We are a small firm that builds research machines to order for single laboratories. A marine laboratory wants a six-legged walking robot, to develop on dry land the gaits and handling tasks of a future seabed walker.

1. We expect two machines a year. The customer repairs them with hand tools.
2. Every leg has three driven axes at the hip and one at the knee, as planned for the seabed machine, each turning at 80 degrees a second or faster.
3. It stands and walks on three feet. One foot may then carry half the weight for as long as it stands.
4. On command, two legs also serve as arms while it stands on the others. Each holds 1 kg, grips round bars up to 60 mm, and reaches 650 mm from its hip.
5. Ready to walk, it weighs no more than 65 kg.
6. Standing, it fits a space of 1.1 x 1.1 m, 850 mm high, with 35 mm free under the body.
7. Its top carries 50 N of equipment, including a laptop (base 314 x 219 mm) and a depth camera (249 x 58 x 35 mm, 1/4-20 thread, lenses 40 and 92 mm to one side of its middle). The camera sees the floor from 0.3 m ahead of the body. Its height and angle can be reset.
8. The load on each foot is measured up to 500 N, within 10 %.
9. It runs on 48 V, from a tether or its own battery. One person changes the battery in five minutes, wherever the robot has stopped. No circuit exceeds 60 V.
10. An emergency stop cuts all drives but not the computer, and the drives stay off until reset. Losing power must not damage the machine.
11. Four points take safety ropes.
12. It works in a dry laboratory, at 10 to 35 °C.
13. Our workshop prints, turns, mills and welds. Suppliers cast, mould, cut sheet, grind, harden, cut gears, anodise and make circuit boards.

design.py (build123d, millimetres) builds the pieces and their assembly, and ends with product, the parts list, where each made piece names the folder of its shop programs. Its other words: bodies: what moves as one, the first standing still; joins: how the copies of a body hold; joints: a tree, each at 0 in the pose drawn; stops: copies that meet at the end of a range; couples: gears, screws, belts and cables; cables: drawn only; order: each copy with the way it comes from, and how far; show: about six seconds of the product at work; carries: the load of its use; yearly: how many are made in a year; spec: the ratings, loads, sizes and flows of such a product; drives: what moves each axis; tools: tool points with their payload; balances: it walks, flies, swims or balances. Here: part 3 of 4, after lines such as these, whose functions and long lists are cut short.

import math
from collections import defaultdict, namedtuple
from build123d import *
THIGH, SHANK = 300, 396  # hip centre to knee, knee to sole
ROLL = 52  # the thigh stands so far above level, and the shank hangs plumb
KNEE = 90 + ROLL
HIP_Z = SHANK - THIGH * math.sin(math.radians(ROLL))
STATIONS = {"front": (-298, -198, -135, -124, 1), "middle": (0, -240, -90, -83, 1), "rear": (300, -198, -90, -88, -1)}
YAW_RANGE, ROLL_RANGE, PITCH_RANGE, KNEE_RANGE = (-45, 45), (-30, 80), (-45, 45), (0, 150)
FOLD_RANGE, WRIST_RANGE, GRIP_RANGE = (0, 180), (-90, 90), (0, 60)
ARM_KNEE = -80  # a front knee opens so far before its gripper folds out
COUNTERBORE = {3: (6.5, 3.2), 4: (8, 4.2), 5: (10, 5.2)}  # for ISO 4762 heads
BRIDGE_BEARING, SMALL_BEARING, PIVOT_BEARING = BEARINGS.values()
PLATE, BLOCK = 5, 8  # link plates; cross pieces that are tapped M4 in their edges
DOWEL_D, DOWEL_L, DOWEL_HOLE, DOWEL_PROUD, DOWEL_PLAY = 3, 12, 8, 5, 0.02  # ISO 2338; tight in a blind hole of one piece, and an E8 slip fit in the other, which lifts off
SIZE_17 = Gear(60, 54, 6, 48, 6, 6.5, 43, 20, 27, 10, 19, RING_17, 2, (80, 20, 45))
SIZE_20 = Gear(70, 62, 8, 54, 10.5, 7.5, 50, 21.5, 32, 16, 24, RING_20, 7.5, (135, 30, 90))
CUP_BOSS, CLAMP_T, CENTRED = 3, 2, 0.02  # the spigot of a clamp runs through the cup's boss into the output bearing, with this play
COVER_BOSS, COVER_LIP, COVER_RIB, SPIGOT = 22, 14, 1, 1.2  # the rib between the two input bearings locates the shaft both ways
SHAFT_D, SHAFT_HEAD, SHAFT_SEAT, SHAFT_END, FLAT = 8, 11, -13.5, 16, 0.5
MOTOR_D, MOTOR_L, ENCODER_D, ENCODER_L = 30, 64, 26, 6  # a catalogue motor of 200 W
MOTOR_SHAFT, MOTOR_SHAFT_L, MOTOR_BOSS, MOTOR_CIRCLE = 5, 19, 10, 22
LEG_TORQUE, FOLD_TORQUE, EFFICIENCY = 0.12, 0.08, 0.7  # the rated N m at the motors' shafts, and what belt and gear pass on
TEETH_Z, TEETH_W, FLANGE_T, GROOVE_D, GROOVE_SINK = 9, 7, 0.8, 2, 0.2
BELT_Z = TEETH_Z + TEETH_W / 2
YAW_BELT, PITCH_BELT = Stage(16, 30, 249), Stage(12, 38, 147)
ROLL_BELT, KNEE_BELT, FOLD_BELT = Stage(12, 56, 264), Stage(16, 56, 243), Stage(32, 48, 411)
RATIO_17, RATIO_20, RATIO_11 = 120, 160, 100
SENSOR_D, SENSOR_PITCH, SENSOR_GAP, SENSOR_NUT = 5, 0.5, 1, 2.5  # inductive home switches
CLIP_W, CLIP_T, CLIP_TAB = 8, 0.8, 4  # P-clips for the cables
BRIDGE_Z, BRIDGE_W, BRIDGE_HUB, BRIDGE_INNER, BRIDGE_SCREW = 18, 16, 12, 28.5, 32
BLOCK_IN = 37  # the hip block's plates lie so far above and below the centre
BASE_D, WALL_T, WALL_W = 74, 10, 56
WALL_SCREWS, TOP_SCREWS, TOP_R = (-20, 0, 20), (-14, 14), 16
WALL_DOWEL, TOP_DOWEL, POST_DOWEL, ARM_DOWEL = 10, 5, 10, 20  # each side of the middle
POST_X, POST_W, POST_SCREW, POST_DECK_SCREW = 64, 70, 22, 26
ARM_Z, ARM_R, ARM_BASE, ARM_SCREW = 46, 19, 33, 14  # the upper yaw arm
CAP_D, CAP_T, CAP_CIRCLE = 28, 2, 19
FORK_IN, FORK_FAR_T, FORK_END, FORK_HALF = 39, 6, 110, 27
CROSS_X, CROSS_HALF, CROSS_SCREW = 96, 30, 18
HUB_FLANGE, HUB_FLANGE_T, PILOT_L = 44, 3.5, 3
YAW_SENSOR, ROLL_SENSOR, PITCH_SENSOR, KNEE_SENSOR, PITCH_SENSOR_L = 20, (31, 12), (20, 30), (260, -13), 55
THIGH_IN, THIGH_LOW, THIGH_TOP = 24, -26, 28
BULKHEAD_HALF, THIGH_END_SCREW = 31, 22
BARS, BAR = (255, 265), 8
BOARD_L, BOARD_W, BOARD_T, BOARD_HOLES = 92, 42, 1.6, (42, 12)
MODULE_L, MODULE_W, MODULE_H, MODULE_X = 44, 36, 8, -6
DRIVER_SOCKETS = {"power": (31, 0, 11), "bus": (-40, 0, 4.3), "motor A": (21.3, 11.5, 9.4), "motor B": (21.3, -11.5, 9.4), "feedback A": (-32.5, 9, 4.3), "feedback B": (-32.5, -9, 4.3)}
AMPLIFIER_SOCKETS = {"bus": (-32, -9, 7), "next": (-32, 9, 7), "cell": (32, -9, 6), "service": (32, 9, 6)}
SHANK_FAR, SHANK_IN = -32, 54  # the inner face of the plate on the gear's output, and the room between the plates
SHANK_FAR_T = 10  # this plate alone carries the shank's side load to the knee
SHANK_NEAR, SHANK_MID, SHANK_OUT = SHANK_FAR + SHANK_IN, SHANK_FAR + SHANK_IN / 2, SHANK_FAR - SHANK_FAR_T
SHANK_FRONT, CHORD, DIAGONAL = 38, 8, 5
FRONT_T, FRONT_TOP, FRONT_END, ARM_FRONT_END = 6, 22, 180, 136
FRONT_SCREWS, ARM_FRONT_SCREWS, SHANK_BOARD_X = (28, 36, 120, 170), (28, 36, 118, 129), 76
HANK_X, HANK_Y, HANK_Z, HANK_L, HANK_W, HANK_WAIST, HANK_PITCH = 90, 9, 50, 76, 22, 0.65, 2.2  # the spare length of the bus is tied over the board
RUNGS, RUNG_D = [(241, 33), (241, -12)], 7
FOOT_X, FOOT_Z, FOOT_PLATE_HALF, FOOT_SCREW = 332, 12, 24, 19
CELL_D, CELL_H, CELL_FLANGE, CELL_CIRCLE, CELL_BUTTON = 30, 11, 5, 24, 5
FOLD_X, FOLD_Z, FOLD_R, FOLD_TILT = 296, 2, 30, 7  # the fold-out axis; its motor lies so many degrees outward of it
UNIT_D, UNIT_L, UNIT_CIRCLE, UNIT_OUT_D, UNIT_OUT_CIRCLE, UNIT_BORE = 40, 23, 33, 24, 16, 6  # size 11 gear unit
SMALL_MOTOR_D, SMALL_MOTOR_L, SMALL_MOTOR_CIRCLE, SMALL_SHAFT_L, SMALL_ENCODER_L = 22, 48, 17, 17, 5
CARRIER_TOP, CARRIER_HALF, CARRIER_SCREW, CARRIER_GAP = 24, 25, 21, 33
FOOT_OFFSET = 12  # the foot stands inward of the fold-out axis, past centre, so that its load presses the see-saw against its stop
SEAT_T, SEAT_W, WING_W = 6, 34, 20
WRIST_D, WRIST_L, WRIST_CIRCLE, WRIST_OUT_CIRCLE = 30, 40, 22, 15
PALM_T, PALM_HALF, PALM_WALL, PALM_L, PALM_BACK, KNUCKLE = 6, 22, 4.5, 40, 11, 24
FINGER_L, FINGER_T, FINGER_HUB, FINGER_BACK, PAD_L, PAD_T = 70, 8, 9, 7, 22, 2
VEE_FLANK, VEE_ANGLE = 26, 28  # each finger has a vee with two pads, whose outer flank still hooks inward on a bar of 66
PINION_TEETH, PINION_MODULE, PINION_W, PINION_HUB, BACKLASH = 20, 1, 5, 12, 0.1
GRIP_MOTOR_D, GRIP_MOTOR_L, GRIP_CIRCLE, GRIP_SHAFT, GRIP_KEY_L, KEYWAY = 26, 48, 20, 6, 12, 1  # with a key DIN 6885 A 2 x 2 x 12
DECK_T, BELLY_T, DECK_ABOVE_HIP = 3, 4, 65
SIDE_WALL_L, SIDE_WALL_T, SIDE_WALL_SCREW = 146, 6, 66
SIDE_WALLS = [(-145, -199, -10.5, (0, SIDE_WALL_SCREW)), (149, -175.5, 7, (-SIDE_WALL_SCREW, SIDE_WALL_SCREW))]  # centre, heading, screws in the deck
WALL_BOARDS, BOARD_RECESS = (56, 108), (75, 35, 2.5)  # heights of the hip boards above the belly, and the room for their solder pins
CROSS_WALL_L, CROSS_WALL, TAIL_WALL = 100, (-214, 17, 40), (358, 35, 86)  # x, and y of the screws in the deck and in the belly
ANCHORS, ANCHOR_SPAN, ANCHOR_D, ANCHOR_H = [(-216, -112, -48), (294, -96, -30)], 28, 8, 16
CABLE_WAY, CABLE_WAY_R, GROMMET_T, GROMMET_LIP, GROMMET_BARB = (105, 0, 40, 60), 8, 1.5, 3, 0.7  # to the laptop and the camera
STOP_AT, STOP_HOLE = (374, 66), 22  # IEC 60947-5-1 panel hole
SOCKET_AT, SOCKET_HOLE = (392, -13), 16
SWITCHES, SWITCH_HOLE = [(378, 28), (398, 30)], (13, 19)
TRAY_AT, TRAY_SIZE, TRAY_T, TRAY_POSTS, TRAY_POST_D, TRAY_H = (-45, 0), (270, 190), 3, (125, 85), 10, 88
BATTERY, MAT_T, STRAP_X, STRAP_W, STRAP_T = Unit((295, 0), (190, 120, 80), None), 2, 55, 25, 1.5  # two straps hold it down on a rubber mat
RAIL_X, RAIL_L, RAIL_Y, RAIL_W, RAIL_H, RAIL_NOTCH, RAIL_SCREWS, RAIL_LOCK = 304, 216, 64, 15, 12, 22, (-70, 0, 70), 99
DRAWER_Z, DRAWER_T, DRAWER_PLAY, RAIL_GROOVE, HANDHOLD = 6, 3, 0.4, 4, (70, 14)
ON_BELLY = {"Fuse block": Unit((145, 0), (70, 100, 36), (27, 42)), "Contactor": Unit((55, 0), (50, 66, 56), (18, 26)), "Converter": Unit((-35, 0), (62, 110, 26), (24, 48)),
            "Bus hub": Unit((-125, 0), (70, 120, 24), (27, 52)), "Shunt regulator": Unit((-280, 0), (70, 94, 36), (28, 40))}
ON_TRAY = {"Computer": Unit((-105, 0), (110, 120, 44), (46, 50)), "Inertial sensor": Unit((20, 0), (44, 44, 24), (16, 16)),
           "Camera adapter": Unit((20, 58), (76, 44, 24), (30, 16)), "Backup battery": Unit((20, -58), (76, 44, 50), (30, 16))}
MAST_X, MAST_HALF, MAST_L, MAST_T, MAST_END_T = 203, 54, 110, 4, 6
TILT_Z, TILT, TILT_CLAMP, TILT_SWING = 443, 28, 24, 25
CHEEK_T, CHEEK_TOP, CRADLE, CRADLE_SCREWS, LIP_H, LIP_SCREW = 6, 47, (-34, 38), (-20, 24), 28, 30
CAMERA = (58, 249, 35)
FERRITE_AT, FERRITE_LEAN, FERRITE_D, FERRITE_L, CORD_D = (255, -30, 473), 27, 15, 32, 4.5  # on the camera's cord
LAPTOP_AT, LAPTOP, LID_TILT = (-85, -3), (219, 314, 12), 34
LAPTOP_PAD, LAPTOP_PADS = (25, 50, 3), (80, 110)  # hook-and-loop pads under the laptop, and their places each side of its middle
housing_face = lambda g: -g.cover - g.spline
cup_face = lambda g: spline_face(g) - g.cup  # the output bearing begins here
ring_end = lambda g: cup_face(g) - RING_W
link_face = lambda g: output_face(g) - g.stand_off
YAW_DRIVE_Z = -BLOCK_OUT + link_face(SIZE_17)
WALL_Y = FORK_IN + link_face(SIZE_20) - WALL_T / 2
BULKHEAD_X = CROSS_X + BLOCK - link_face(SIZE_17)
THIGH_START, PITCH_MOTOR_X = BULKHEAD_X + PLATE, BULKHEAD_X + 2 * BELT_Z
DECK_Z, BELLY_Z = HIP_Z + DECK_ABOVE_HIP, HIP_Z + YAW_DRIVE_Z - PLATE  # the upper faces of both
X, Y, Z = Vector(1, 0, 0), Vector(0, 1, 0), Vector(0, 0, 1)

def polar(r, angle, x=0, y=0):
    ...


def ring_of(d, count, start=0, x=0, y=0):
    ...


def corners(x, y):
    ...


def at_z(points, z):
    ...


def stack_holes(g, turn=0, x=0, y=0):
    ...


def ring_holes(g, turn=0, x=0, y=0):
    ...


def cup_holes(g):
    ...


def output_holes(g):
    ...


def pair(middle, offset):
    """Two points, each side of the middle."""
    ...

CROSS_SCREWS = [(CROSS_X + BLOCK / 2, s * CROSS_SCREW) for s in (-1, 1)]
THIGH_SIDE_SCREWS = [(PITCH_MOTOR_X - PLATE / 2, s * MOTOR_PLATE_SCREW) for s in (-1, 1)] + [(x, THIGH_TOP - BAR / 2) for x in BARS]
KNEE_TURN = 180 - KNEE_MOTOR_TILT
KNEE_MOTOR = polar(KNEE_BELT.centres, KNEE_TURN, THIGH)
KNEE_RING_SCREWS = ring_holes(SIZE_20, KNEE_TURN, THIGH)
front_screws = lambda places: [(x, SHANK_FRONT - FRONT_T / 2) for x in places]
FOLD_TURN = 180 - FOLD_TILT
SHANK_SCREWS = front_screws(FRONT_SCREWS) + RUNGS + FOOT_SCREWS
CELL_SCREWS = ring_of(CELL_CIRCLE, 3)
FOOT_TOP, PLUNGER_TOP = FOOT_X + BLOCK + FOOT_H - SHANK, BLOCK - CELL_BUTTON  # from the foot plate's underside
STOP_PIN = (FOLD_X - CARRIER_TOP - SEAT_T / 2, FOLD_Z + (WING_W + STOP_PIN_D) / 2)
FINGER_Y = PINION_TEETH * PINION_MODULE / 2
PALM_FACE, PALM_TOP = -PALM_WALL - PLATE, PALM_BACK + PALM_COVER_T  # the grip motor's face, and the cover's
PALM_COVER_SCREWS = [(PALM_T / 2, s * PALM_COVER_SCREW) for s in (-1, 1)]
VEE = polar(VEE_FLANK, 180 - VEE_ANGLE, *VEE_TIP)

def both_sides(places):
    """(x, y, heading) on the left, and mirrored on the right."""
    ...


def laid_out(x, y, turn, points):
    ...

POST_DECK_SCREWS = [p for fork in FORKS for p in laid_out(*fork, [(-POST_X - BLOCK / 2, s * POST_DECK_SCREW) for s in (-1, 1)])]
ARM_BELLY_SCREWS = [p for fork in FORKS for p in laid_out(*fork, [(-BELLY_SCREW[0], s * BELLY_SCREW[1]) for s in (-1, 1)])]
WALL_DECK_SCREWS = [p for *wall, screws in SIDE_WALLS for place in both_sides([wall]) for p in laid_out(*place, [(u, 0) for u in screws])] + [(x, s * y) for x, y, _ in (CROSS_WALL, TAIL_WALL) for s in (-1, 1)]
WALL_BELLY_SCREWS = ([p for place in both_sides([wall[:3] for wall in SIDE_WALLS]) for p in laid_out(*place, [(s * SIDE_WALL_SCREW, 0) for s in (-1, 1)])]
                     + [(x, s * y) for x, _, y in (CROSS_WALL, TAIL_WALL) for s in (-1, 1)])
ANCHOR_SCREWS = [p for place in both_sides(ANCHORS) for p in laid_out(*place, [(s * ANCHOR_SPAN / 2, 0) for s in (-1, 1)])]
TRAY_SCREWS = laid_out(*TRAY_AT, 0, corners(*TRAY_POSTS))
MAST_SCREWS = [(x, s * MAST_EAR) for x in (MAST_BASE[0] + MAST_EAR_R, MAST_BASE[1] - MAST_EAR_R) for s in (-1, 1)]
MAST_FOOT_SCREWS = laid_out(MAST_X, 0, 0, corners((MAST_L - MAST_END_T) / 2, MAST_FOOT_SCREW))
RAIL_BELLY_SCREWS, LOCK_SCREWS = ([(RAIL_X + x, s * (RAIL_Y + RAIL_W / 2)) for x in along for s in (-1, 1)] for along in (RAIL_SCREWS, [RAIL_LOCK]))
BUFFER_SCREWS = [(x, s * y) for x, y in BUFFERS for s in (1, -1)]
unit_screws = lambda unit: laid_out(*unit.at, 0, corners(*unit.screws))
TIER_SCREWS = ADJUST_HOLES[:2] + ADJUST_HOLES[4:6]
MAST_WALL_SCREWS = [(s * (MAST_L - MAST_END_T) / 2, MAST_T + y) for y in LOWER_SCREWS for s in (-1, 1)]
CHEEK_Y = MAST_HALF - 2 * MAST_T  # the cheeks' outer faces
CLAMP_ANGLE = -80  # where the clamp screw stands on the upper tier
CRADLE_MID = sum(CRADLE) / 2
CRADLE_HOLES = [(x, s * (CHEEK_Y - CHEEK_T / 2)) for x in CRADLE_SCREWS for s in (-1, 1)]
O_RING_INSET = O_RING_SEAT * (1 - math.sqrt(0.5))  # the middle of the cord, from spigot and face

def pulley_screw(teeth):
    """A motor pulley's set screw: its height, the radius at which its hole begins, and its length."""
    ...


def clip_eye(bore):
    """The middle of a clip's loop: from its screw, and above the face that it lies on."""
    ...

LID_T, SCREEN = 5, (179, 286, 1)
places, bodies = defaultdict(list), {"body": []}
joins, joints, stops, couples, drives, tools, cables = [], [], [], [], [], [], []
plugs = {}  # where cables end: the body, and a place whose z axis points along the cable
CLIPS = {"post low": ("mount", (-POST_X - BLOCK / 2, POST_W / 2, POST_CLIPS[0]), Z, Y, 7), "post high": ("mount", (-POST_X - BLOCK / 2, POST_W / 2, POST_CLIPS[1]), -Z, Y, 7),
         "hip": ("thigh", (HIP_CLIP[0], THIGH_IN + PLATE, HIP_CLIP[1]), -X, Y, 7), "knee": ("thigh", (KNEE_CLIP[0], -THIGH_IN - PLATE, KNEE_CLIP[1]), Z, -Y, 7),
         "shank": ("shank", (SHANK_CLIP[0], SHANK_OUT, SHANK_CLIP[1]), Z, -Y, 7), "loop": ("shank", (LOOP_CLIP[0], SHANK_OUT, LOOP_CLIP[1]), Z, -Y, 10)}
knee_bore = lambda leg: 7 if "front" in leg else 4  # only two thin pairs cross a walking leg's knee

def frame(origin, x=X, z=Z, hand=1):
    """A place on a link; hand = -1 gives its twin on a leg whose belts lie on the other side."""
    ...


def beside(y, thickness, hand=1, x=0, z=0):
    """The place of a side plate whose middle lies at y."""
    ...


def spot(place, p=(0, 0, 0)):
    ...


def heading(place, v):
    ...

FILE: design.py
class Bench:
    """A sub-assembly: its steps, and the body that the pieces being put belong to."""

    def __init__(self, name, body):
        self.name, self.body, self.steps = name, body, []

    def copy(self, piece, place, body=None):
        places[piece].append(place)
        name = f"{piece}-{len(places[piece])}"
        bodies.setdefault(body or self.body, []).append(name)
        return name

    def step(self, names, way, travel):
        self.steps.append({"put": names, "from": way, "travel": travel} if self.steps else {"put": names})

    def put(self, piece, place, way=Z, travel=90, body=None):
        """One copy; it comes from `way`, in its own coordinates."""
        name = self.copy(piece, place, body)
        self.step([name], heading(place, way), travel)
        return name

    def unit(self, parts, place, way=Z, travel=90):
        """The parts of one bought unit: (piece, body) or (piece, body, its own place)."""
        names = [self.copy(part[0], part[2] if len(part) > 2 else place, part[1]) for part in parts]
        self.step(names, heading(place, way), travel)
        return names

    def screws(self, piece, place, points, out=Z, hand=1, body=None):
        """Screws whose heads bear at these points and look along `out`."""
        heads = [place * frame(p, Y if abs(out.X) > 0.9 else X, out, hand) for p in points]
        length = float(piece.rpartition("x")[2]) if "x" in piece else 8
        self.step([self.copy(piece, head, body) for head in heads], heading(heads[0], Z), length + 8)

    def dowels(self, place, middle, offset, out, piece):
        """Two dowels, driven into the face of a piece that looks along `out`."""
        pins = [place * frame(p, offset.normalized(), out) * Pos(0, 0, DOWEL_PROUD - DOWEL_L) for p in pair(middle, offset)]
        names = [self.copy("Dowel", pin) for pin in pins]
        self.step(names, heading(pins[0], Z), DOWEL_L)
        joins.extend([name, piece, "press"] for name in names)  # m6 in H7, set with retaining compound; drawn at nominal size

    def stop_pin(self, link, hand, side, plate):
        """It is pressed into the side plate whose inner face lies at y = side."""
        inward = Y if side < 0 else -Y
        pin = self.put("Stop pin", link * frame((STOP_PIN[0], side, STOP_PIN[1]), X, inward, hand) * Pos(0, 0, -PLATE), Z, 10)
        joins.append([pin, plate, "press"])
        return pin

    def tie(self, piece, place):
        name = self.copy(piece, place)
        self.steps.append({"put": [name], "in_place": "tied"})
        return name

    def clip(self, name, link, hand, bore=None):
        _, screw, toward, out, usual = CLIPS[name]
        place = link * frame(screw, toward, out, hand)
        self.put(f"Cable clip {bore or usual}", place, Z, 15)
        self.screws("Button screw M3x6", place, [(0, 0, 2 * CLIP_T)])

    def home_switch(self, length, place, way, nut_at):
        """It is screwed in to its gap, and locked by a nut on the wall that lies `nut_at` behind its face."""
        self.put(f"Home switch {length}", place, way, length + 10)
        self.put("Switch nut", place * Pos(0, 0, nut_at), Z, length - nut_at + 2)

    def bearing(self, size, place, seat, journal_body, way=Z, travel=50):
        """Sealed, with C3 play; its outer ring is pressed into the seat."""
        outer, inner = self.unit([(f"Outer ring {size}", None), (f"Inner ring {size}", journal_body)], place, way, travel)
        joins.append([outer, seat, "press"])
        return inner

    def fit(self, other, place, way, travel):
        self.steps.append({"group": other.name, "steps": other.steps})
        self.steps.append({"put": ["@" + other.name], "from": heading(place, way), "travel": travel} if len(self.steps) > 1 else {"put": ["@" + other.name]})


def hinge(name, on, moves, place, axis, span=None, **more):
    joints.append({"name": name, "type": "hinge", "on": on, "moves": moves, "at": spot(place), "axis": heading(place, axis)} | ({"range": [round(v, 2) for v in span]} if span else {}) | more)


def geared(torque, stage, ratio):
    return math.floor(torque * stage.large / stage.small * ratio * EFFICIENCY)


def rate(joint, motor, rated, peak, speed):
    drives.append({"joint": joint, "by": motor[:2], "rated": rated, "peak": peak, "speed": speed, "brake": False})


def set_screw(bench, place, shaft_d, body, z=BELT_Z, length=4):
    bench.put(f"Set screw M3x{length}", place * frame((shaft_d / 2 - FLAT + length, 0, z), Z, X), travel=26, body=body)


def gear_stack(joint, size, place, plate, out_body, out_place, sign, stage, carrier):
    """Builds a strain-wave drive on its link plate, up to the large pulley. plate: (piece, place)."""
    g, shaft_body, turning = {17: SIZE_17, 20: SIZE_20}[size], f"{joint} input", place * Rot(0, 0, 90)
    bench = Bench(f"{joint} drive", carrier)
    cover = bench.put(f"Input cover {size}", place)
    for z, way in ((COVER_RIB, Z), (-SMALL_BEARING[2], -Z)):
        bench.bearing(688, place * Pos(0, 0, z), cover, shaft_body, way, 30)
    core = Bench(f"{joint} shaft", shaft_body)
    shaft = core.put("Knee shaft" if stage is KNEE_BELT else "Input shaft", turning)
    core.put("Key", turning, X, 10)
    plug = core.put(f"Wave generator {size}", turning, Z, 50)
    bench.fit(core, place, -Z, 50)
    bench.put(f"Circular spline {size}", place, -Z, 30)
    bench.put(f"O-ring {size}", place * Pos(0, 0, housing_face(g) - O_RING_INSET), -Z, 30)
    bench.put("Yaw housing" if stage is YAW_BELT else f"Gear housing {size}", place, -Z, 40)
    bench.put(*plate, heading(plate[1].inverse() * place, Z), 30)
    bench.screws({17: "Cap screw M3x25", 20: "Cap screw M3x30"}[size], place, at_z(stack_holes(g), PLATE))
    output, clamp = Bench(f"{joint} output", out_body), out_place * Pos(0, 0, cup_face(g) + CUP_BOSS)
    output.unit([(f"Roller outer ring {size}", carrier), (f"Roller inner ring {size}", None, out_place)], place)
    cup = output.put(f"Flexspline {size}", out_place, Z, 20)
    output.put(f"Cup clamp {size}", clamp, Z, 30)
    output.screws("Cap screw M5x12", clamp, at_z(cup_holes(g), CLAMP_T))
    bench.fit(output, place, -Z, 45)
    if stage is not KNEE_BELT:  # at the knee these screws hold the thigh's far plate too
        bench.screws("Button screw M3x25", place, at_z(ring_holes(g), ring_end(g)), -Z)
    if g is SIZE_20:
        bench.put("Output spacer", out_place * Pos(0, 0, link_face(g)), -Z, 15, out_body)
    bench.pulley = bench.put(f"Pulley {stage.large}", turning, Z, 25, shaft_body)
    set_screw(bench, turning, SHAFT_D, shaft_body)
    bench.shaft = shaft
    hinge(shaft_body, carrier, shaft_body, place, Z)
    couples.append({"follows": shaft_body, "drive": joint, "ratio": sign * {17: RATIO_17, 20: RATIO_20}[size], "between": [plug, cup], "unit": True})
    return bench


def motor_on(bench, joint, place, stage):
    """A motor under its plate, with its pulley."""
    rotor, small = f"{joint} rotor", stage is FOLD_BELT
    case, shaft, encoder = ("Fold motor", "Fold rotor", "Fold encoder") if small else ("Leg motor", "Leg rotor", "Encoder")
    motor = bench.unit([(case, None), (shaft, rotor), (encoder, None)], place, -Z, 90)
    bench.screws("Button screw M3x10", place, at_z(ring_of(SMALL_MOTOR_CIRCLE if small else MOTOR_CIRCLE, 2, 90), PLATE))
    pulley = bench.put(f"Motor pulley {stage.small}", place, Z, 20, rotor)
    z, _, length = pulley_screw(stage.small)
    set_screw(bench, place, MOTOR_SHAFT, rotor, z, length)
    if stage in (ROLL_BELT, KNEE_BELT):
        joins.append([bench.put("Pulley disc", place * Pos(0, 0, TEETH_Z + TEETH_W + FLANGE_T), Z, 10, rotor), pulley, "glue"])
    return motor, pulley


def belt_on(bench, joint, place, stage, pulley):
    belt = bench.copy(f"{joint.split()[-1].title()} belt", place)
    bench.steps.append({"put": [belt], "in_place": "wound"})  # it is endless: hooked between the small pulley's flanges, slid onto the large one, and tensioned by sliding the motor
    hinge(f"{joint} rotor", bench.body, f"{joint} rotor", place * Pos(stage.centres, 0, 0), Z)
    couples.append({"follows": f"{joint} rotor", "drive": f"{joint} input", "between": [pulley, bench.pulley], "belt": belt})


def belt_drive(bench, joint, place, stage):
    motor, pulley = motor_on(bench, joint, place * Pos(stage.centres, 0, 0), stage)
    belt_on(bench, joint, place, stage, pulley)
    return motor


def sockets_on(name, body, board, sockets, side=1):
    plugs.update({f"{name} {socket}": (body, board * Pos(x, side * y, BOARD_T + height)) for socket, (x, y, height) in sockets.items()})


def driver_on(bench, name, place, side, screw="Button screw M3x6"):
    """side = -1 swaps its two channels."""
    card = Bench(f"{name} driver", bench.body)
    sockets_on(name, bench.body, place, DRIVER_SOCKETS, side)
    joins.append([card.put("Driver board", place), card.put("Servo module", place * Pos(MODULE_X, 0, BOARD_T), Z, 20), "solder"])
    bench.fit(card, place, Z, 40)
    bench.screws(screw, place, at_z(corners(*BOARD_HOLES), BOARD_T))


def amplifier_on(bench, name, link, hand, screw):
    board = link * Pos(SHANK_BOARD_X, hand * SHANK_MID, SHANK_FRONT)
    bench.put("Amplifier board", board, Z, 20)
    bench.screws(screw, board, at_z(corners(*BOARD_HOLES), BOARD_T))
    sockets_on(f"{name} amplifier", bench.body, board, AMPLIFIER_SOCKETS)
    return board


def foot_on(name, body, piece, place):
    bench = Bench(f"{name} foot", body)
    bench.put(piece, place)
    bench.put("Guide bush", place, -Z, 10)
    bench.put("Foot guide", place, -Z, 35)
    bench.put("Foot plunger", place, Z, 55)
    bench.put("Load cell", place * Pos(0, 0, BLOCK), Z, 20)
    bench.screws("Cap screw M3x18", place, at_z(CELL_SCREWS, BLOCK + CELL_FLANGE))
    bench.put("Foot", place * Pos(0, 0, FOOT_TOP), -Z, 20)
    return bench


def side_screws(bench, piece, link, points, y, hand):
    """Screws through a side plate whose outer face lies at y."""
    bench.screws(piece, link, [(x, y, z) for x, z in points], Y if y > 0 else -Y, hand)


def walking_shank(name, link, hand):
    bench = Bench(f"{name} shank", f"{name} shank")
    bench.put("Shank far plate", link * beside(SHANK_FAR - SHANK_FAR_T / 2, SHANK_FAR_T, hand))
    bench.put("Shank front plate", link * Pos(0, hand * SHANK_MID, SHANK_FRONT - FRONT_T), hand * Y, 70)
    for x, z in RUNGS:
        bench.put("Rung", link * frame((x, SHANK_FAR, z), X, Y, hand), Z, 70)
    foot = link * frame((FOOT_X + BLOCK, SHANK_MID, FOOT_Z), Z, -X, hand)
    bench.fit(foot_on(name, bench.body, "Foot plate", foot), link, hand * Y, 70)
    side_screws(bench, "Button screw M3x16", link, SHANK_SCREWS, SHANK_OUT, hand)
    bench.put("Shank near plate", link * beside(SHANK_NEAR + PLATE / 2, PLATE, hand), -hand * Z, 20)
    side_screws(bench, "Button screw M3x10", link, SHANK_SCREWS, SHANK_NEAR + PLATE, hand)
    amplifier_on(bench, name, link, hand, "Button screw M3x6")
    return bench


def gripper_on(bench, name, seat):
    """The wrist on its seat, the palm, and two geared fingers. Gives the seat."""
    carrier, palm_body = bench.body, f"{name} palm"
    wrist = Bench(f"{name} wrist", carrier)
    winged = wrist.put("Wrist seat", seat)
    actuator = wrist.unit([("Wrist actuator", None), ("Wrist flange", palm_body)], seat * Pos(0, 0, SEAT_T), Z, 20)
    wrist.screws("Button screw M3x12", seat, at_z(ring_of(WRIST_CIRCLE, 4, 45), 0), -Z)
    bench.fit(wrist, seat, Z, 30)
    bench.screws("Cap screw M3x12", seat, at_z(ring_of(2 * CARRIER_SCREW, 2), SEAT_T))
    palm = seat * frame((0, 0, SEAT_T + WRIST_L), Z, -X)
    bench.body = palm_body
    base = bench.put("Palm", palm, X, 20)
    bench.screws("Cap screw M3x12", palm, [(PALM_T, s * WRIST_OUT_CIRCLE / 2, 0) for s in (-1, 1)], X)
    driven, idle = palm * Pos(KNUCKLE, FINGER_Y, 0), palm * Pos(KNUCKLE, -FINGER_Y, 0)
    motor = bench.unit([("Grip motor", None), ("Grip shaft", f"{name} finger")], driven * Pos(0, 0, PALM_FACE), -Z, 40)
    for lead, z in (("grip power", 3), ("grip bus", 7.5)):
        plugs[f"{name} {lead}"] = palm_body, driven * frame((-GRIP_MOTOR_D / 2, 0, PALM_FACE - GRIP_MOTOR_L + z), Z, -X)
    bench.screws("Cap screw M3x6", driven, at_z(ring_of(GRIP_CIRCLE, 2), -PALM_WALL - COUNTERBORE[3][1]))
    joins.append([bench.put("Finger pin", idle, -Z, 40), base, "press"])
    gears, reach = [], VEE_FLANK - PAD_L / 2
    for digit, finger, gear in (("finger", driven, driven), ("thumb", idle * Rot(180, 0, 0), idle * Rot(0, 0, 180 / PINION_TEETH))):
        part = Bench(f"{name} {digit}", f"{name} {digit}")
        blade = part.put("Finger", finger)
        for flank in (-VEE_ANGLE, 180 + VEE_ANGLE):
            pad = finger * frame((*polar(reach, flank, *VEE), 0), (*polar(1, flank), 0), (*polar(1, flank + (90 if flank > 0 else -90)), 0))
            joins.append([part.put("Finger pad", pad, Z, 4), blade, "glue"])
        gears.append(part.put("Finger gear", gear, Z, 20))
        joins.append([gears[-1], blade, "press"])
        bench.fit(part, palm, Z, 40)
    cover, top = Bench(f"{name} palm cover", palm_body), palm * Pos(0, 0, PALM_BACK)
    seated = driven * Pos(0, 0, PALM_TOP - BRIDGE_BEARING[2])
    joins.append([cover.bearing(686, seated, cover.put("Palm cover", top), f"{name} finger", Z, 15), motor[1], "glue"])
    bench.fit(cover, palm, Z, 20)
    bench.screws("Cap screw M3x12", palm, at_z(PALM_COVER_SCREWS, PALM_TOP))
    bench.body = carrier
    folded_out = {f"{name} knee": ARM_KNEE, f"{name} fold": FOLD_RANGE[1]}
    hinge(f"{name} wrist", carrier, palm_body, palm, X, WRIST_RANGE, after=folded_out)
    hinge(f"{name} grip", palm_body, f"{name} finger", driven, Z, GRIP_RANGE, after=folded_out)
    hinge(f"{name} thumb", palm_body, f"{name} thumb", idle, Z)
    couples.append({"follows": f"{name} thumb", "drive": f"{name} grip", "ratio": -1, "between": gears[::-1]})
    rate(f"{name} wrist", actuator, 1.5, 3, 120)
    rate(f"{name} grip", motor, 2, 3, 60)
    tools.append({"on": f"Palm-{len(places['Palm'])}", "at": spot(palm, (KNUCKLE + VEE[0], 0, 0)), "payload_kg": 1})
    return winged


def gripper_shank(name, link, hand):
    body, carrier, joint = f"{name} shank", f"{name} carrier", f"{name} fold"
    place = link * frame((FOLD_X, SHANK_NEAR, FOLD_Z), (*polar(1, FOLD_TURN)[:1], 0, polar(1, FOLD_TURN)[1]), Y, hand)
    output, turning = link * frame((FOLD_X, SHANK_NEAR, FOLD_Z), X, Y, hand), place * Rot(0, 0, 90)
    bench = Bench(body, body)
    pin = bench.stop_pin(link, hand, SHANK_NEAR, bench.put("Arm drive plate", link * beside(SHANK_NEAR + PLATE / 2, PLATE, hand)))
    _, flange, shaft = bench.unit([("Fold gear", None), ("Fold gear output", carrier, output), ("Fold gear input", f"{joint} input", turning)], place, -Z, 30)
    bench.screws("Cap screw M3x10", place, at_z(ring_of(UNIT_CIRCLE, 4, 45), PLATE))
    bench.pulley = bench.put(f"Pulley {FOLD_BELT.large}", turning, Z, 25, f"{joint} input")
    set_screw(bench, turning, SHAFT_D, f"{joint} input")
    hinge(f"{joint} input", body, f"{joint} input", place, Z)
    couples.append({"follows": f"{joint} input", "drive": joint, "ratio": hand * RATIO_11, "between": [shaft, flange], "unit": True})
    motor = belt_drive(bench, joint, place, FOLD_BELT)
    see_saw = Bench(carrier, carrier)
    see_saw.put("Carrier", link * beside(SHANK_MID, BLOCK, hand, FOLD_X, FOLD_Z))
    foot = link * frame((FOOT_X + BLOCK, SHANK_MID, FOLD_Z - FOOT_OFFSET), Z, -X, hand)
    see_saw.fit(foot_on(name, carrier, "Arm foot plate", foot), link, X, 30)
    see_saw.screws("Cap screw M3x16", foot, at_z(ring_of(2 * CARRIER_SCREW, 2), 0), -Z)
    seat = gripper_on(see_saw, name, link * frame((FOLD_X - CARRIER_TOP, SHANK_MID, FOLD_Z), Z, -X, hand))
    bench.fit(see_saw, link, -hand * Y, 70)
    stub = link * frame((FOLD_X, SHANK_MID - BLOCK / 2, FOLD_Z), X, -Y, hand)
    journal = bench.put("Carrier stub", stub, Z, 40, carrier)
    bench.screws("Cap screw M3x16", stub, at_z(ring_of(UNIT_OUT_CIRCLE, 4, 45), CAP_T), body=carrier)
    front = Bench(f"{name} front plate", body)
    front.put("Arm front plate", link * Pos(0, hand * SHANK_MID, SHANK_FRONT - FRONT_T))
    board = amplifier_on(front, name, link, hand, "Button screw M3x12")
    driver_on(front, f"{name} shank", board * frame((0, 0, -FRONT_T), X, -Z), -hand, "Nut M3")
    bench.fit(front, link, Z, 60)
    side_screws(bench, "Button screw M3x10", link, front_screws(ARM_FRONT_SCREWS), SHANK_NEAR + PLATE, hand)
    far = Bench(f"{name} far plate", body)
    plate = far.put("Arm far plate", link * beside(SHANK_FAR - SHANK_FAR_T / 2, SHANK_FAR_T, hand))
    far.stop_pin(link, hand, SHANK_FAR, plate)
    joins.append([far.bearing(688, link * frame((FOLD_X, SHANK_FAR, FOLD_Z), X, -Y, hand), plate, carrier, Z, 20), journal, "glue"])
    far.clip("loop", link, hand)
    bench.fit(far, link, -hand * Y, 30)
    side_screws(bench, "Button screw M3x16", link, front_screws(ARM_FRONT_SCREWS), SHANK_OUT, hand)
    hinge(joint, body, carrier, link * Pos(FOLD_X, 0, FOLD_Z), -Y, FOLD_RANGE, after={f"{name} knee": ARM_KNEE})
    stops.append({"joint": joint, "at": FOLD_RANGE[0], "between": [seat, pin]})
    rate(joint, motor, geared(FOLD_TORQUE, FOLD_BELT, RATIO_11), 11, 90)
    return bench

def thigh_on(name, link, shank, hand):
    """The thigh between its two drives, with the fork's cross plate on the pitch output."""
    body, fork = f"{name} thigh", f"{name} fork"
    pitch = link * frame((BULKHEAD_X, 0, 0), -Z, X)
    bench = gear_stack(f"{name} pitch", 17, pitch, ("Thigh bulkhead", pitch), fork, pitch, 1, PITCH_BELT, body)
    toward_motor = polar(1, KNEE_TURN)
    knee = link * frame((THIGH, THIGH_IN, 0), (toward_motor[0], 0, toward_motor[1]), Y, hand)
    drive = gear_stack(f"{name} knee", 20, knee, ("Thigh drive plate", link * beside(THIGH_IN + PLATE / 2, PLATE, hand)), f"{name} shank", shank * frame((0, THIGH_IN, 0), X, Y, hand), -hand, KNEE_BELT, body)
    knee_motor = belt_drive(drive, f"{name} knee", knee, KNEE_BELT)
    bridge, top = Bench(f"{name} bridge", body), knee * frame((0, 0, BRIDGE_Z + PLATE), X, -Z)
    joins.append([bridge.bearing(686, top, bridge.put("Knee bridge", top), f"{name} knee input", -Z, 20), drive.shaft, "glue"])
    drive.fit(bridge, knee, Z, 30)
    drive.screws("Cap screw M3x22", knee, at_z(ring_of(2 * BRIDGE_SCREW, 2, 90), BRIDGE_Z + PLATE))
    mount, face = Bench(f"{name} pitch motor", body), PITCH_MOTOR_X - BULKHEAD_X
    mount.put("Pitch motor plate", pitch * Pos(0, 0, face - PLATE))
    pitch_motor, pulley = motor_on(mount, f"{name} pitch", pitch * frame((PITCH_BELT.centres, 0, face), X, -Z), PITCH_BELT)
    bench.fit(drive, link, X, 30)
    end_screws = lambda y: bench.screws("Cap screw M3x12", link, [(BULKHEAD_X, y, s * THIGH_END_SCREW) for s in (-1, 1)], -X, hand)
    end_screws(THIGH_IN + PLATE / 2)
    bench.fit(mount, link, -Z, 90)
    for x in BARS:
        bench.put("Thigh bar", link * Pos(x, 0, THIGH_TOP - BAR), -hand * Y, 70)
    side_screws(bench, "Button screw M3x10", link, THIGH_SIDE_SCREWS, THIGH_IN + PLATE, hand)
    belt_on(bench, f"{name} pitch", pitch, PITCH_BELT, pulley)
    bench.put("Thigh far plate", link * beside(-THIGH_IN - PLATE / 2, PLATE, hand), hand * Z, 30)
    end_screws(-THIGH_IN - PLATE / 2)
    side_screws(bench, "Button screw M3x10", link, THIGH_SIDE_SCREWS, -THIGH_IN - PLATE, hand)
    side_screws(bench, "Button screw M3x30", link, KNEE_RING_SCREWS, -THIGH_IN - PLATE, hand)
    bench.home_switch(30, link * frame((KNEE_SENSOR[0], SHANK_FAR + SENSOR_GAP, KNEE_SENSOR[1]), X, Y, hand), -Z, -THIGH_IN - SHANK_FAR - SENSOR_GAP)
    bench.home_switch(PITCH_SENSOR_L, link * frame(PITCH_SWITCH, Z, X, hand), -Z, THIGH_START - PITCH_SWITCH[0])
    driver_on(bench, body, link * Pos(BARS[0] - BOARD_HOLES[0], 0, THIGH_TOP), hand)
    bench.clip("hip", link, hand)
    bench.clip("knee", link, hand, knee_bore(name))
    cross = link * frame((CROSS_X, 0, 0), hand * Z, X)
    bench.put("Fork cross plate", cross, -Z, 20, fork)
    bench.screws("Cap screw M5x12", cross, at_z(output_holes(SIZE_17), COUNTERBORE[5][1]), -Z, body=fork)
    hinge(f"{name} pitch", fork, body, link, X, PITCH_RANGE)
    hinge(f"{name} knee", body, f"{name} shank", shank, Y, [v - KNEE for v in KNEE_RANGE])
    rate(f"{name} pitch", pitch_motor, geared(LEG_TORQUE, PITCH_BELT, RATIO_17), 60, 120)
    rate(f"{name} knee", knee_motor, geared(LEG_TORQUE, KNEE_BELT, RATIO_20), 80, 90)
    return bench


Leg = namedtuple("Leg", "name hand mount hip thigh shank")


def leg_at(name, x, y, fork_heading, leg_heading, hand):
    hip = Location((x, y, HIP_Z), (0, 0, leg_heading))
    thigh = hip * Rot(0, -ROLL, 0)
    return Leg(name, hand, Location((x, y, HIP_Z), (0, 0, fork_heading)), hip, thigh, thigh * Pos(THIGH, 0, 0) * Rot(0, KNEE, 0))


LEGS = [leg_at(f"{side} {station}", x, s * y, s * fork, s * leg, s * hand) for side, s in (("left", 1), ("right", -1)) for station, (x, y, fork, leg, hand) in STATIONS.items()]


ROLL_SWITCH = (ROLL_SENSOR[0], WALL_Y - WALL_T / 2 - SENSOR_GAP, ROLL_SENSOR[1])
PITCH_SWITCH = (CROSS_X + BLOCK + SENSOR_GAP, -PITCH_SENSOR[0], PITCH_SENSOR[1])
YAW_SWITCH = (-round(math.sqrt((BASE_D / 2) ** 2 - (YAW_SENSOR - SENSOR_D / 2) ** 2) + SENSOR_GAP / 2, 1), YAW_SENSOR, -BLOCK_IN - BLOCK / 2)


def build_leg(leg):
    name, hand, mount, hip, thigh, shank = leg
    block, fork = f"{name} hip", f"{name} fork"
    yaw = mount * frame((0, 0, YAW_DRIVE_Z), -X, -Z)
    bench = gear_stack(f"{name} yaw", 17, yaw, ("Lower yaw arm", yaw), block, hip * frame((0, 0, YAW_DRIVE_Z), X, -Z), 1, YAW_BELT, "body")
    yaw_motor = belt_drive(bench, f"{name} yaw", yaw, YAW_BELT)

    cheek, base = Bench(block, block), hip * frame((0, 0, -BLOCK_IN), hand * X, -Z)
    wall = cheek.put("Hip wall", hip * beside(WALL_Y, WALL_T, hand))
    cheek.dowels(hip, (0, hand * WALL_Y, -BLOCK_IN), X * WALL_DOWEL, -Z, wall)
    cheek.dowels(hip, (0, hand * WALL_Y, BLOCK_IN), X * TOP_DOWEL, Z, wall)
    cheek.put("Hip base", base, Z, 20)
    cheek.screws("Cap screw M4x12", base, [(x, -WALL_Y, BLOCK - COUNTERBORE[4][1]) for x in WALL_SCREWS])
    bench.fit(cheek, hip, Z, 30)
    bench.screws("Cap screw M5x12", base, at_z(output_holes(SIZE_17), COUNTERBORE[5][1]), -Z, body=block)

    roll = thigh * frame((0, FORK_IN, 0), X, Y, hand)
    drive = gear_stack(f"{name} roll", 20, roll, ("Fork drive plate", roll * frame((0, 0, PLATE), X, -Z)), block, hip * frame((0, FORK_IN, 0), X, Y, hand), -hand, ROLL_BELT, fork)
    roll_motor = belt_drive(drive, f"{name} roll", roll, ROLL_BELT)
    bench.fit(drive, hip, hand * Y, 130)
    stub = hip * frame((0, WALL_Y - WALL_T / 2, 0), X, -Y, hand)
    journal = bench.put("Roll stub", stub, Z, 40, block)
    bench.screws("Cap screw M6x30", stub, at_z(output_holes(SIZE_20), HUB_FLANGE_T), body=block)
    lid, top = Bench(f"{name} hip top", block), hip * frame((0, 0, BLOCK_IN), hand * X)
    ring = lid.bearing(6801, top * Pos(0, 0, BLOCK - PIVOT_BEARING[2]), lid.put("Hip top", top), "body", Z, 20)
    bench.fit(lid, hip, Z, 30)
    bench.screws("Cap screw M4x12", top, [(x, WALL_Y, BLOCK - COUNTERBORE[4][1]) for x in TOP_SCREWS], body=block)

    post = Bench(f"{name} post", "body")
    post.dowels(mount, (-POST_X, 0, ARM_Z + BLOCK / 2), Y * ARM_DOWEL, -X, post.put("Upper yaw arm", mount * Pos(0, 0, ARM_Z)))
    upright = post.put("Hip post", mount * frame((-POST_X - BLOCK / 2, 0, 0), Y, hand * X, hand) * Pos(0, 0, -BLOCK / 2), -hand * Z, 20)
    post.screws("Cap screw M4x16", mount, [(-POST_X - BLOCK, s * ARM_SCREW, ARM_Z + BLOCK / 2) for s in (-1, 1)], -X)
    post.dowels(mount, (-POST_X - BLOCK / 2, 0, YAW_DRIVE_Z), Y * POST_DOWEL, -Z, upright)
    bench.fit(post, mount, Z, 170)
    bench.screws("Cap screw M5x16", yaw, [(POST_X + BLOCK / 2, s * POST_SCREW, PLATE) for s in (-1, 1)])
    bench.home_switch(45, mount * frame(YAW_SWITCH, Y, -X, hand), Z, POST_X + BLOCK + YAW_SWITCH[0])
    bench.clip("post low", mount, hand)
    bench.clip("post high", mount, hand)
    cap = mount * Pos(0, 0, ARM_Z + BLOCK)
    joins.append([bench.put("Yaw pivot", cap, Z, 25), ring, "glue"])
    bench.screws("Bright cap screw M3x8", cap, at_z(ring_of(CAP_CIRCLE, 4, 45), CAP_T))

    bench.body = fork
    bench.fit(thigh_on(name, thigh, shank, hand), thigh, -hand * Y, 100)
    side_screws(bench, "Cap screw M4x12", thigh, CROSS_SCREWS, FORK_IN + PLATE, hand)
    far, side = Bench(f"{name} fork plate", fork), thigh * frame((0, -FORK_IN - FORK_FAR_T, 0), X, Y, hand)
    joins.append([far.bearing(6801, side * Pos(0, 0, FORK_FAR_T - PIVOT_BEARING[2]), far.put("Fork bearing plate", side), block, Z, 20), journal, "glue"])
    far.home_switch(30, thigh * frame(ROLL_SWITCH, X, -Y, hand), Z, FORK_IN + FORK_FAR_T + ROLL_SWITCH[1])
    bench.fit(far, side, -Z, 30)
    side_screws(bench, "Cap screw M4x16", thigh, CROSS_SCREWS, -FORK_IN - FORK_FAR_T, hand)

    bench.body = f"{name} shank"
    bench.fit((gripper_shank if "front" in name else walking_shank)(name, shank, hand), shank, Z, 100)
    cap = shank * frame((0, SHANK_OUT, 0), X, -Y, hand)
    bench.put("Knee cap", cap, Z, 20)
    bench.screws("Cap screw M6x30", cap, at_z(output_holes(SIZE_20), HUB_FLANGE_T))

    bench.clip("shank", shank, hand, knee_bore(name))
    bench.tie("Cable tie", shank * frame((HANK_X, hand * SHANK_MID + HANK_Y, HANK_Z + HANK_PITCH), Y, X))

    turned_by = (mount.inverse() * hip).orientation.Z
    hinge(f"{name} yaw", "body", block, hip, Z, [v - turned_by for v in YAW_RANGE])
    hinge(f"{name} roll", block, fork, hip, -Y, [v - ROLL for v in ROLL_RANGE])
    rate(f"{name} yaw", yaw_motor, geared(LEG_TORQUE, YAW_BELT, RATIO_17), 40, 120)
    rate(f"{name} roll", roll_motor, geared(LEG_TORQUE, ROLL_BELT, RATIO_20), 100, 90)
    return bench


DECK, BELLY = Pos(0, 0, DECK_Z), Pos(0, 0, BELLY_Z)
MAST = Pos(MAST_X, 0, DECK_Z)
TILTED = MAST * Pos(0, 0, TILT_Z) * Rot(0, -TILT, 0)
FERRITE = DECK * Pos(*FERRITE_AT) * Rot(0, 180 - FERRITE_LEAN, 0)


def build_mast():
    bench = Bench("mast", "body")
    bench.put("Mast base", DECK)
    for side in (-1, 1):
        bench.put("Mast end wall", MAST * frame((side * (MAST_L - MAST_END_T) / 2 - MAST_END_T / 2, 0, 0), Y, X), Y, 20)
    bench.screws("Cap screw M3x10", DECK, at_z(MAST_FOOT_SCREWS, 0), -Z)
    for side in (-1, 1):
        bench.put("Mast side wall", MAST * beside(MAST_HALF - MAST_T / 2, MAST_T, side), -side * Z, 20)
        side_screws(bench, "Button screw M3x10", MAST, MAST_WALL_SCREWS, MAST_HALF, side)
        bench.put("Mast upper plate", MAST * beside(MAST_HALF - 1.5 * MAST_T, MAST_T, side), Y, 80)
        side_screws(bench, "Button screw M4x8", MAST, TIER_SCREWS, MAST_HALF, side)
    cradle, floor = Bench("cradle", "body"), TILTED * Pos(0, 0, CHEEK_TOP)
    cradle.put("Cradle floor", floor)
    for side in (-1, 1):
        cradle.put("Cradle cheek", TILTED * beside(CHEEK_Y - CHEEK_T / 2, CHEEK_T, side), -Y, 20)
    cradle.screws("Cap screw M3x8", floor, at_z(CRADLE_HOLES, CHEEK_T - COUNTERBORE[3][1]))
    for x, out in ((CRADLE[0] - MAST_T, -X), (CRADLE[1], X)):
        cradle.put("Cradle lip", floor * frame((x, 0, 0), Y, X), out.X * Z, 20)
        cradle.screws("Button screw M3x10", floor, [(x + MAST_T * (out.X > 0), s * LIP_SCREW, CHEEK_T / 2) for s in (-1, 1)], out)
    cradle.put("Depth camera", floor * Pos(CRADLE_MID, 0, CHEEK_T), Z, 50)
    cradle.put("Tripod screw", floor * frame((CRADLE_MID, 0, 0), X, -Z), Z, 20)
    bench.fit(cradle, MAST, Z, 90)
    clamp = polar(TILT_CLAMP, CLAMP_ANGLE, 0, TILT_Z)
    for side in (-1, 1):
        side_screws(bench, "Button screw M4x10", MAST, [(0, TILT_Z)], CHEEK_Y + MAST_T, side)
        side_screws(bench, "Button screw M4x14", MAST, [clamp], CHEEK_Y + MAST_T, side)
        bench.screws("Nut M4", MAST, [(clamp[0], CHEEK_Y - CHEEK_T, clamp[1])], -Y, side)
    return bench


def build_deck():
    bench = Bench("deck", "body")
    deck = bench.put("Deck", DECK * Pos(0, 0, -DECK_T))
    for x, y, turn in both_sides(ANCHORS):
        bench.put("Rope anchor", DECK * Location((x, y, 0), (0, 0, turn)), Z, 20)
    bench.screws("Button screw M4x12", DECK, at_z(ANCHOR_SCREWS, -DECK_T), -Z)
    bench.unit([("Stop button", None), ("Stop collar", None), ("Stop knob", None)], DECK * Pos(*STOP_AT), Z, 60)
    bench.put("Stop button nut", DECK * frame((*STOP_AT, -DECK_T), X, -Z), Z, 50)
    bench.put("Tether socket", DECK * Pos(*SOCKET_AT), Z, 30)
    bench.put("Socket nut", DECK * frame((*SOCKET_AT, -DECK_T), X, -Z), Z, 25)
    for piece, at in zip(("Reset switch", "Rocker switch"), SWITCHES):
        joins.append([bench.put(piece, DECK * Pos(*at), Z, 25), deck, "snap"])
    joins.append([bench.put("Grommet", DECK * Pos(*CABLE_WAY[:2]), Z, 15), deck, "snap"])
    bench.fit(build_mast(), DECK, Z, 30)
    bench.screws("Button screw M5x12", DECK, at_z(MAST_SCREWS, MAST_T))
    bench.screws("Nut M5", DECK, at_z(MAST_SCREWS, -DECK_T), -Z)
    return bench, deck


def build_battery():
    bench, level = Bench("battery", "body"), BELLY * Pos(0, 0, DRAWER_Z)
    seat, drawer = level * Pos(*BATTERY.at, DRAWER_T), bench.put("Battery drawer", level)
    joins.append([bench.put("Battery mat", seat, Z, 10), drawer, "glue"])
    battery = bench.put("Battery", seat * Pos(0, 0, MAT_T), Z, 30)
    for x in (-STRAP_X, STRAP_X):
        strap = bench.tie("Battery strap", seat * Pos(x, 0, 0))
        joins.extend([strap, held, "tie"] for held in (battery, drawer))  # it is drawn tight through its buckle and closed by hook and loop
    return bench


def hip_boards():
    """The yaw and roll drivers: the side wall's place, the board's place, and the leg that it serves."""
    for (x, y, turn, _), stations in zip(SIDE_WALLS, (["front"], ["middle", "rear"])):
        for side, s in (("left", 1), ("right", -1)):
            wall = Location((x, s * y, BELLY_Z), (0, 0, s * turn + 90 + 90 * s))
            yield wall, {f"{side} {station}": wall * frame((0, -SIDE_WALL_T / 2, height), s * X, -Y) for station, height in zip(stations, WALL_BOARDS)}


def build_robot():
    bench = Bench("robot", "body")
    bench.put("Belly plate", BELLY * Pos(0, 0, -BELLY_T))
    for at in BUFFER_SCREWS:
        bench.put("Buffer", BELLY * Pos(*at, -BELLY_T), -Z, 15)
    bench.screws("Button screw M5x10", BELLY, at_z(BUFFER_SCREWS, 0))
    for piece, unit in ON_BELLY.items():
        bench.put(piece, BELLY * Pos(*unit.at), Z, 30)
        bench.screws("Button screw M4x12", BELLY, at_z(unit_screws(unit), -BELLY_T), -Z)
    for side in (-1, 1):
        bench.put("Battery rail", BELLY * frame((RAIL_X, side * (RAIL_Y + RAIL_W), 0), side * X, -side * Y), Y, 20)
    bench.screws("Button screw M4x10", BELLY, at_z(RAIL_BELLY_SCREWS, -BELLY_T), -Z)
    for at in TRAY_SCREWS:
        bench.put("Tray post", BELLY * Pos(*at), Z, 100)
    bench.screws("Button screw M4x12", BELLY, at_z(TRAY_SCREWS, -BELLY_T), -Z)
    tray, level = Bench("tray", "body"), BELLY * Pos(0, 0, TRAY_H)
    tray.put("Tray", level)
    for piece, unit in ON_TRAY.items():
        tray.put(piece, level * Pos(*unit.at, TRAY_T), Z, 60)
        tray.screws("Button screw M4x12", level, at_z(unit_screws(unit), 0), -Z)
    bench.fit(tray, level, Z, 30)
    bench.screws("Button screw M4x12", level, at_z(TRAY_SCREWS, TRAY_T))
    for leg in LEGS:
        bench.fit(build_leg(leg), BELLY, Z, 180)
    bench.screws("Button screw M5x10", BELLY, at_z(ARM_BELLY_SCREWS, -BELLY_T), -Z)
    for k, (place, boards) in enumerate(hip_boards(), 1):
        wall = Bench(f"side wall {k}", "body")
        wall.put("Side wall", place * beside(0, SIDE_WALL_T))
        for leg, board in boards.items():
            driver_on(wall, f"{leg} hip", board, 1 if leg.startswith("left") else -1)
        bench.fit(wall, BELLY, Z, 170)
    for piece, (x, *_) in (("Cross wall", CROSS_WALL), ("Tail wall", TAIL_WALL)):
        bench.put(piece, BELLY * frame((x - SIDE_WALL_T / 2, 0, 0), Y, X), Y, 170)
    bench.screws("Button screw M4x12", BELLY, at_z(WALL_BELLY_SCREWS, -BELLY_T), -Z)
    top, deck = build_deck()
    bench.fit(top, DECK, Z, 300)
    bench.screws("Button screw M5x12", DECK, at_z(POST_DECK_SCREWS, 0))
    bench.screws("Bright button screw M4x12", DECK, at_z(WALL_DECK_SCREWS, 0))
    bench.fit(build_battery(), BELLY, X, 230)
    bench.screws("Thumb screw", BELLY, at_z(LOCK_SCREWS, DRAWER_Z + DRAWER_T))
    bench.put("Cord ferrite", FERRITE, -X, 30)
    pads = [bench.put("Laptop pad", DECK * Pos(*at), Z, 60) for at in laid_out(*LAPTOP_AT, 0, corners(*LAPTOP_PADS))]
    laptop = DECK * Pos(*LAPTOP_AT, LAPTOP_PAD[2])
    lid = laptop * Pos(LAPTOP[0] / 2 - 4, 0, LAPTOP[2] + LID_T * math.sin(math.radians(LID_TILT))) * Rot(0, LID_TILT - 90, 0) * Rot(180, 0, 0)
    base = bench.unit([("Laptop", None), ("Laptop keys", None), ("Laptop lid", None, lid), ("Laptop screen", None, lid)], laptop, Z, 60)[0]
    joins.extend([pad, held, "glue"] for pad in pads for held in (deck, base))  # one half sticks to the deck and one to the laptop, and the halves pull apart
    return bench.steps


order = build_robot()

# ================================================================ the cables
# 48 V, 60 A: battery, or tether socket (25 A fuse) > main fuse > contactor > six leg fuses of 15 A > the hip and thigh drivers of each leg, and the drivers in the front shanks.
#   The shunt regulator hangs on it behind the contactor, and takes what the motors give back. The battery's plug, at the tail, is the isolator.
# 48 V, 0.2 A: fuse block (1 A) > stop button > momentary reset switch, and beside it the contactor's own auxiliary contact > contactor coil.
#   The stop button cuts all drives, and they stay off until it is released and the reset is pressed; the logic stays on.
# 12 V, 8 A: fuse block (3 A) > converter (switched by the second rocker) > bus hub, with a fuse of 1 A for each leg bus, and of 3 A each for the camera adapter and for the computer with its inertial sensor.
#   The backup battery hangs on the hub's 12 V. It charges from them, feeds them for 60 s when the converter stops, and then switches itself off.
# Leg bus, 12 V 0.6 A and CAN: bus hub > hip driver > thigh driver > amplifier in the shank; on a front leg also shank driver > grip motor. One cord takes the six CAN pairs from the computer to the hub.
# The camera has one cord to its adapter, and the laptop a USB cable to that and a network cable to the computer.
# Hip driver: A roll, B yaw. Thigh driver: A pitch, B knee. Shank driver: A fold, B wrist. Each channel gives 10 A, 20 A peak, to its motor by a lead of three cores,
#   and reads Hall sensors, encoder and home switch by one of ten. The grip motor has its own controller. The amplifier feeds and reads the load cell.
#   There are no brakes: when the 48 V drop, the servo modules, fed by the leg bus, short their motors' phases, and the body sinks slowly onto its buffers.
#   At a joint's peak torque a leg motor draws 8 to 10 A. The fold finds zero against its stop pins, the wrist has its own home sensor, and the fingers find zero by closing.
# A lead's cores are drawn as one cable, without its plug. Leads that end at one socket are spliced behind the plug, and a hip's home switch joins the encoder's lead at its cap
Lead = namedtuple("Lead", "d finish")
RED, WHITE, GREY, DARK = "#b5343c rubber", "#d9d9e0 rubber", "#8f9096 rubber", "black rubber"
MAIN_PLUS, MAIN_MINUS, POWER, BUS, CORD = Lead(5, RED), Lead(5, DARK), Lead(4, RED), Lead(3, WHITE), Lead(CORD_D, DARK)
PHASES, FEEDBACK, SIGNAL, SUPPLY_PAIR, CAN_PAIR, SLEEVED = Lead(3.5, DARK), Lead(3, GREY), Lead(3, DARK), Lead(2, RED), Lead(2, WHITE), Lead(3.5, GREY)
COIL_WIRE = Lead(2, DARK)
LEAD_BACK = MOTOR_L - 8  # a motor's lead leaves its case so far behind the face


def on(link, *points):
    """Points of a cable's way, on a link."""
    return [(link, point, None) for point in points]


def end(link, point, way):
    return [(link, tuple(point), way)]


def in_clip(name, u, v=0):
    """The way through a clip; u points away from its screw and v away from its face, both in radii of its loop."""
    def way(leg):
        link, screw, toward, out, bore = CLIPS[name]
        bore = knee_bore(leg.name) if name in ("knee", "shank") else bore
        x, z = clip_eye(bore)
        return end(link, Vector(screw) + toward * (x + u * bore / 2) + out * (z + v * bore / 2), Vector(*map(abs, toward.cross(out))))
    return way


def motor_ends(joint, link, face, back, out, side):
    """The leads of a leg motor: out of its case, out of its encoder, and where the home switch's lead joins it."""
    face = Vector(face)
    return {f"{joint} motor": end(link, face + back * LEAD_BACK + out * MOTOR_D / 2, out), f"{joint} encoder": end(link, face + back * (MOTOR_L + ENCODER_L / 2) + side * ENCODER_D / 2, side),
            f"{joint} inlet": end(link, face + back * (MOTOR_L + ENCODER_L), back)}


def face_of(name, way, along=0, up=18):
    """A terminal on the side of a bought unit."""
    (x, y), size, _ = (ON_BELLY | ON_TRAY | {"Battery": BATTERY})[name]
    floor = BELLY_Z + (TRAY_H + TRAY_T if name in ON_TRAY else DRAWER_Z + DRAWER_T + MAT_T if name == "Battery" else 0)
    return end("body", (x + way.X * size[0] / 2 + abs(way.Y) * along, y + way.Y * size[1] / 2 + abs(way.X) * along, floor + up), way)


def top_of(name, x, y):
    """A terminal on top of a unit that stands on the belly."""
    at, size, _ = ON_BELLY[name]
    return end("body", (at[0] + x, at[1] + y, BELLY_Z + size[2]), Z)


FOLD_MOTOR_AT, WRIST_X = polar(FOLD_BELT.centres, FOLD_TURN, FOLD_X, FOLD_Z), FOLD_X - CARRIER_TOP - SEAT_T
ENDS = (motor_ends("yaw", "mount", (-YAW_BELT.centres, 0, YAW_DRIVE_Z), Z, -X, -X) | motor_ends("roll", "fork", (ROLL_BELT.centres, FORK_IN, 0), -Y, -Z, -Z)
        | motor_ends("pitch", "thigh", (PITCH_MOTOR_X, 0, -PITCH_BELT.centres), X, Y, -Y) | motor_ends("knee", "thigh", (KNEE_MOTOR[0], THIGH_IN, KNEE_MOTOR[1]), -Y, -X, -X)
        | {"yaw switch": end("mount", Vector(YAW_SWITCH) - X * 45, -X), "roll switch": end("fork", Vector(ROLL_SWITCH) - Y * 30, -Y),
           "pitch switch": end("thigh", Vector(PITCH_SWITCH) + X * PITCH_SENSOR_L, X), "knee switch": end("thigh", (KNEE_SENSOR[0], SHANK_FAR + SENSOR_GAP + 30, KNEE_SENSOR[1]), Y),
           "cell": end("shank", (FOOT_X - CELL_H, SHANK_MID, FOOT_Z), -X), "arm cell": end("carrier", (FOOT_X - CELL_FLANGE - 3, SHANK_MID - 8, FOLD_Z - FOOT_OFFSET), -Y)}
        | {f"fold {lead}": end("shank", (FOLD_MOTOR_AT[0] - SMALL_MOTOR_D / 2, SHANK_NEAR - back, FOLD_MOTOR_AT[1]), -X) for lead, back in (("motor", 38), ("encoder", SMALL_MOTOR_L + SMALL_ENCODER_L / 2))}
        | {f"wrist {lead}": end("carrier", (WRIST_X - up, SHANK_MID, FOLD_Z + WRIST_D / 2), Z) for lead, up in (("motor", 12), ("encoder", 20))}
        | {"camera": end("body", spot(TILTED, (CRADLE_MID + CAMERA[0] / 2, -20, CHEEK_TOP + CHEEK_T + 9)), Vector(heading(TILTED, X)))})


def hank(*turns):
    """Flat turns, two to a layer, drawn together by the tie in their middle."""
    outline = [(-0.6, 1), (0, HANK_WAIST), (0.6, 1), (0.9, 0.7), (1, 0), (0.9, -0.7), (0.6, -1), (0, -HANK_WAIST), (-0.6, -1), (-0.9, -0.7), (-1, 0), (-0.9, 0.7)]
    return on("board", *[(HANK_X + u * (HANK_L / 2 + HANK_PITCH * (k % 2)), HANK_Y + v * (HANK_W / 2 + HANK_PITCH * (k % 2)), HANK_Z + HANK_PITCH * (k // 2)) for k in turns for u, v in outline][:-3])


def cable(lead, route, leg=None):
    """A route is made of ends, by name, of clips and of ways. On the legs y points to the belts' side, and the right side of the body mirrors the left."""
    links = {"body": ("body", Location(), -1 if leg and leg.name.startswith("right") else 1)}
    if leg:
        middle = leg.shank * Pos(0, leg.hand * SHANK_MID, 0)
        links |= {"mount": ("body", leg.mount, leg.hand), "board": (f"{leg.name} shank", middle, 1), "palm": (f"{leg.name} palm", middle, 1)}
        links |= {link: (f"{leg.name} {link}", place, leg.hand) for link, place in (("fork", leg.thigh), ("thigh", leg.thigh), ("shank", leg.shank), ("carrier", leg.shank))}
    through = []
    for part in route:
        if isinstance(part, str) and part not in ENDS:
            body, place = plugs[f"{leg.name} {part}"]
            through.append([body, spot(place), heading(place, Z)])
            continue
        for link, (x, y, z), way in ENDS[part] if isinstance(part, str) else part(leg) if callable(part) else part:
            body, place, hand = links[link]
            through.append([body, spot(place, (x, hand * y, z))] + ([heading(place, (way.X, hand * way.Y, way.Z))] if way else []))
    through[-1][2] = [0.0 - c for c in through[-1][2]]
    return {"d": lead.d, "finish": lead.finish, "through": through}


def under_deck(at, depth, shift=0):
    return end("body", (at[0], at[1] + shift, DECK_Z - depth), -Z)


def on_laptop(y):
    return end("body", (LAPTOP_AT[0] + LAPTOP[0] / 2, y, DECK_Z + LAPTOP_PAD[2] + 7), X)


# Across the hip: from a clip on the post in a slack loop under the fork.
POWER_WAY = (in_clip("post low", -0.43), on("mount", (-33, 64, -46)), on("fork", (14, 82, -60), (60, 50, -78), (105, 28, -76)), on("thigh", (144, 30, -58), (163, 33, -28)),
             in_clip("hip", -0.43), on("thigh", (168, 33, 32), (194, 22, 61), (231, 6, 65)))
BUS_WAY = (in_clip("post low", 0.57), on("mount", (-33, 68, -41)), on("fork", (14, 87, -57), (60, 55, -75), (105, 32, -72)), on("thigh", (142, 33, -54), (158, 34, -28)), in_clip("hip", 0.57),
           on("thigh", (158, 33, 31), (162, 21, 51), (170, 5, 51)))
ROLL_WAY = (in_clip("post high", 0.5), on("mount", (-35, 68, -30)), on("fork", (10, 88, -50), (54, 56, -70), (78, 4, -58)))
ROLL_FEEDBACK_WAY = (in_clip("post high", -0.55), on("mount", (-36, 70, -25)), on("fork", (8, 90, -44), (50, 58, -66), (72, 4, -65), (78, -24, -39)))
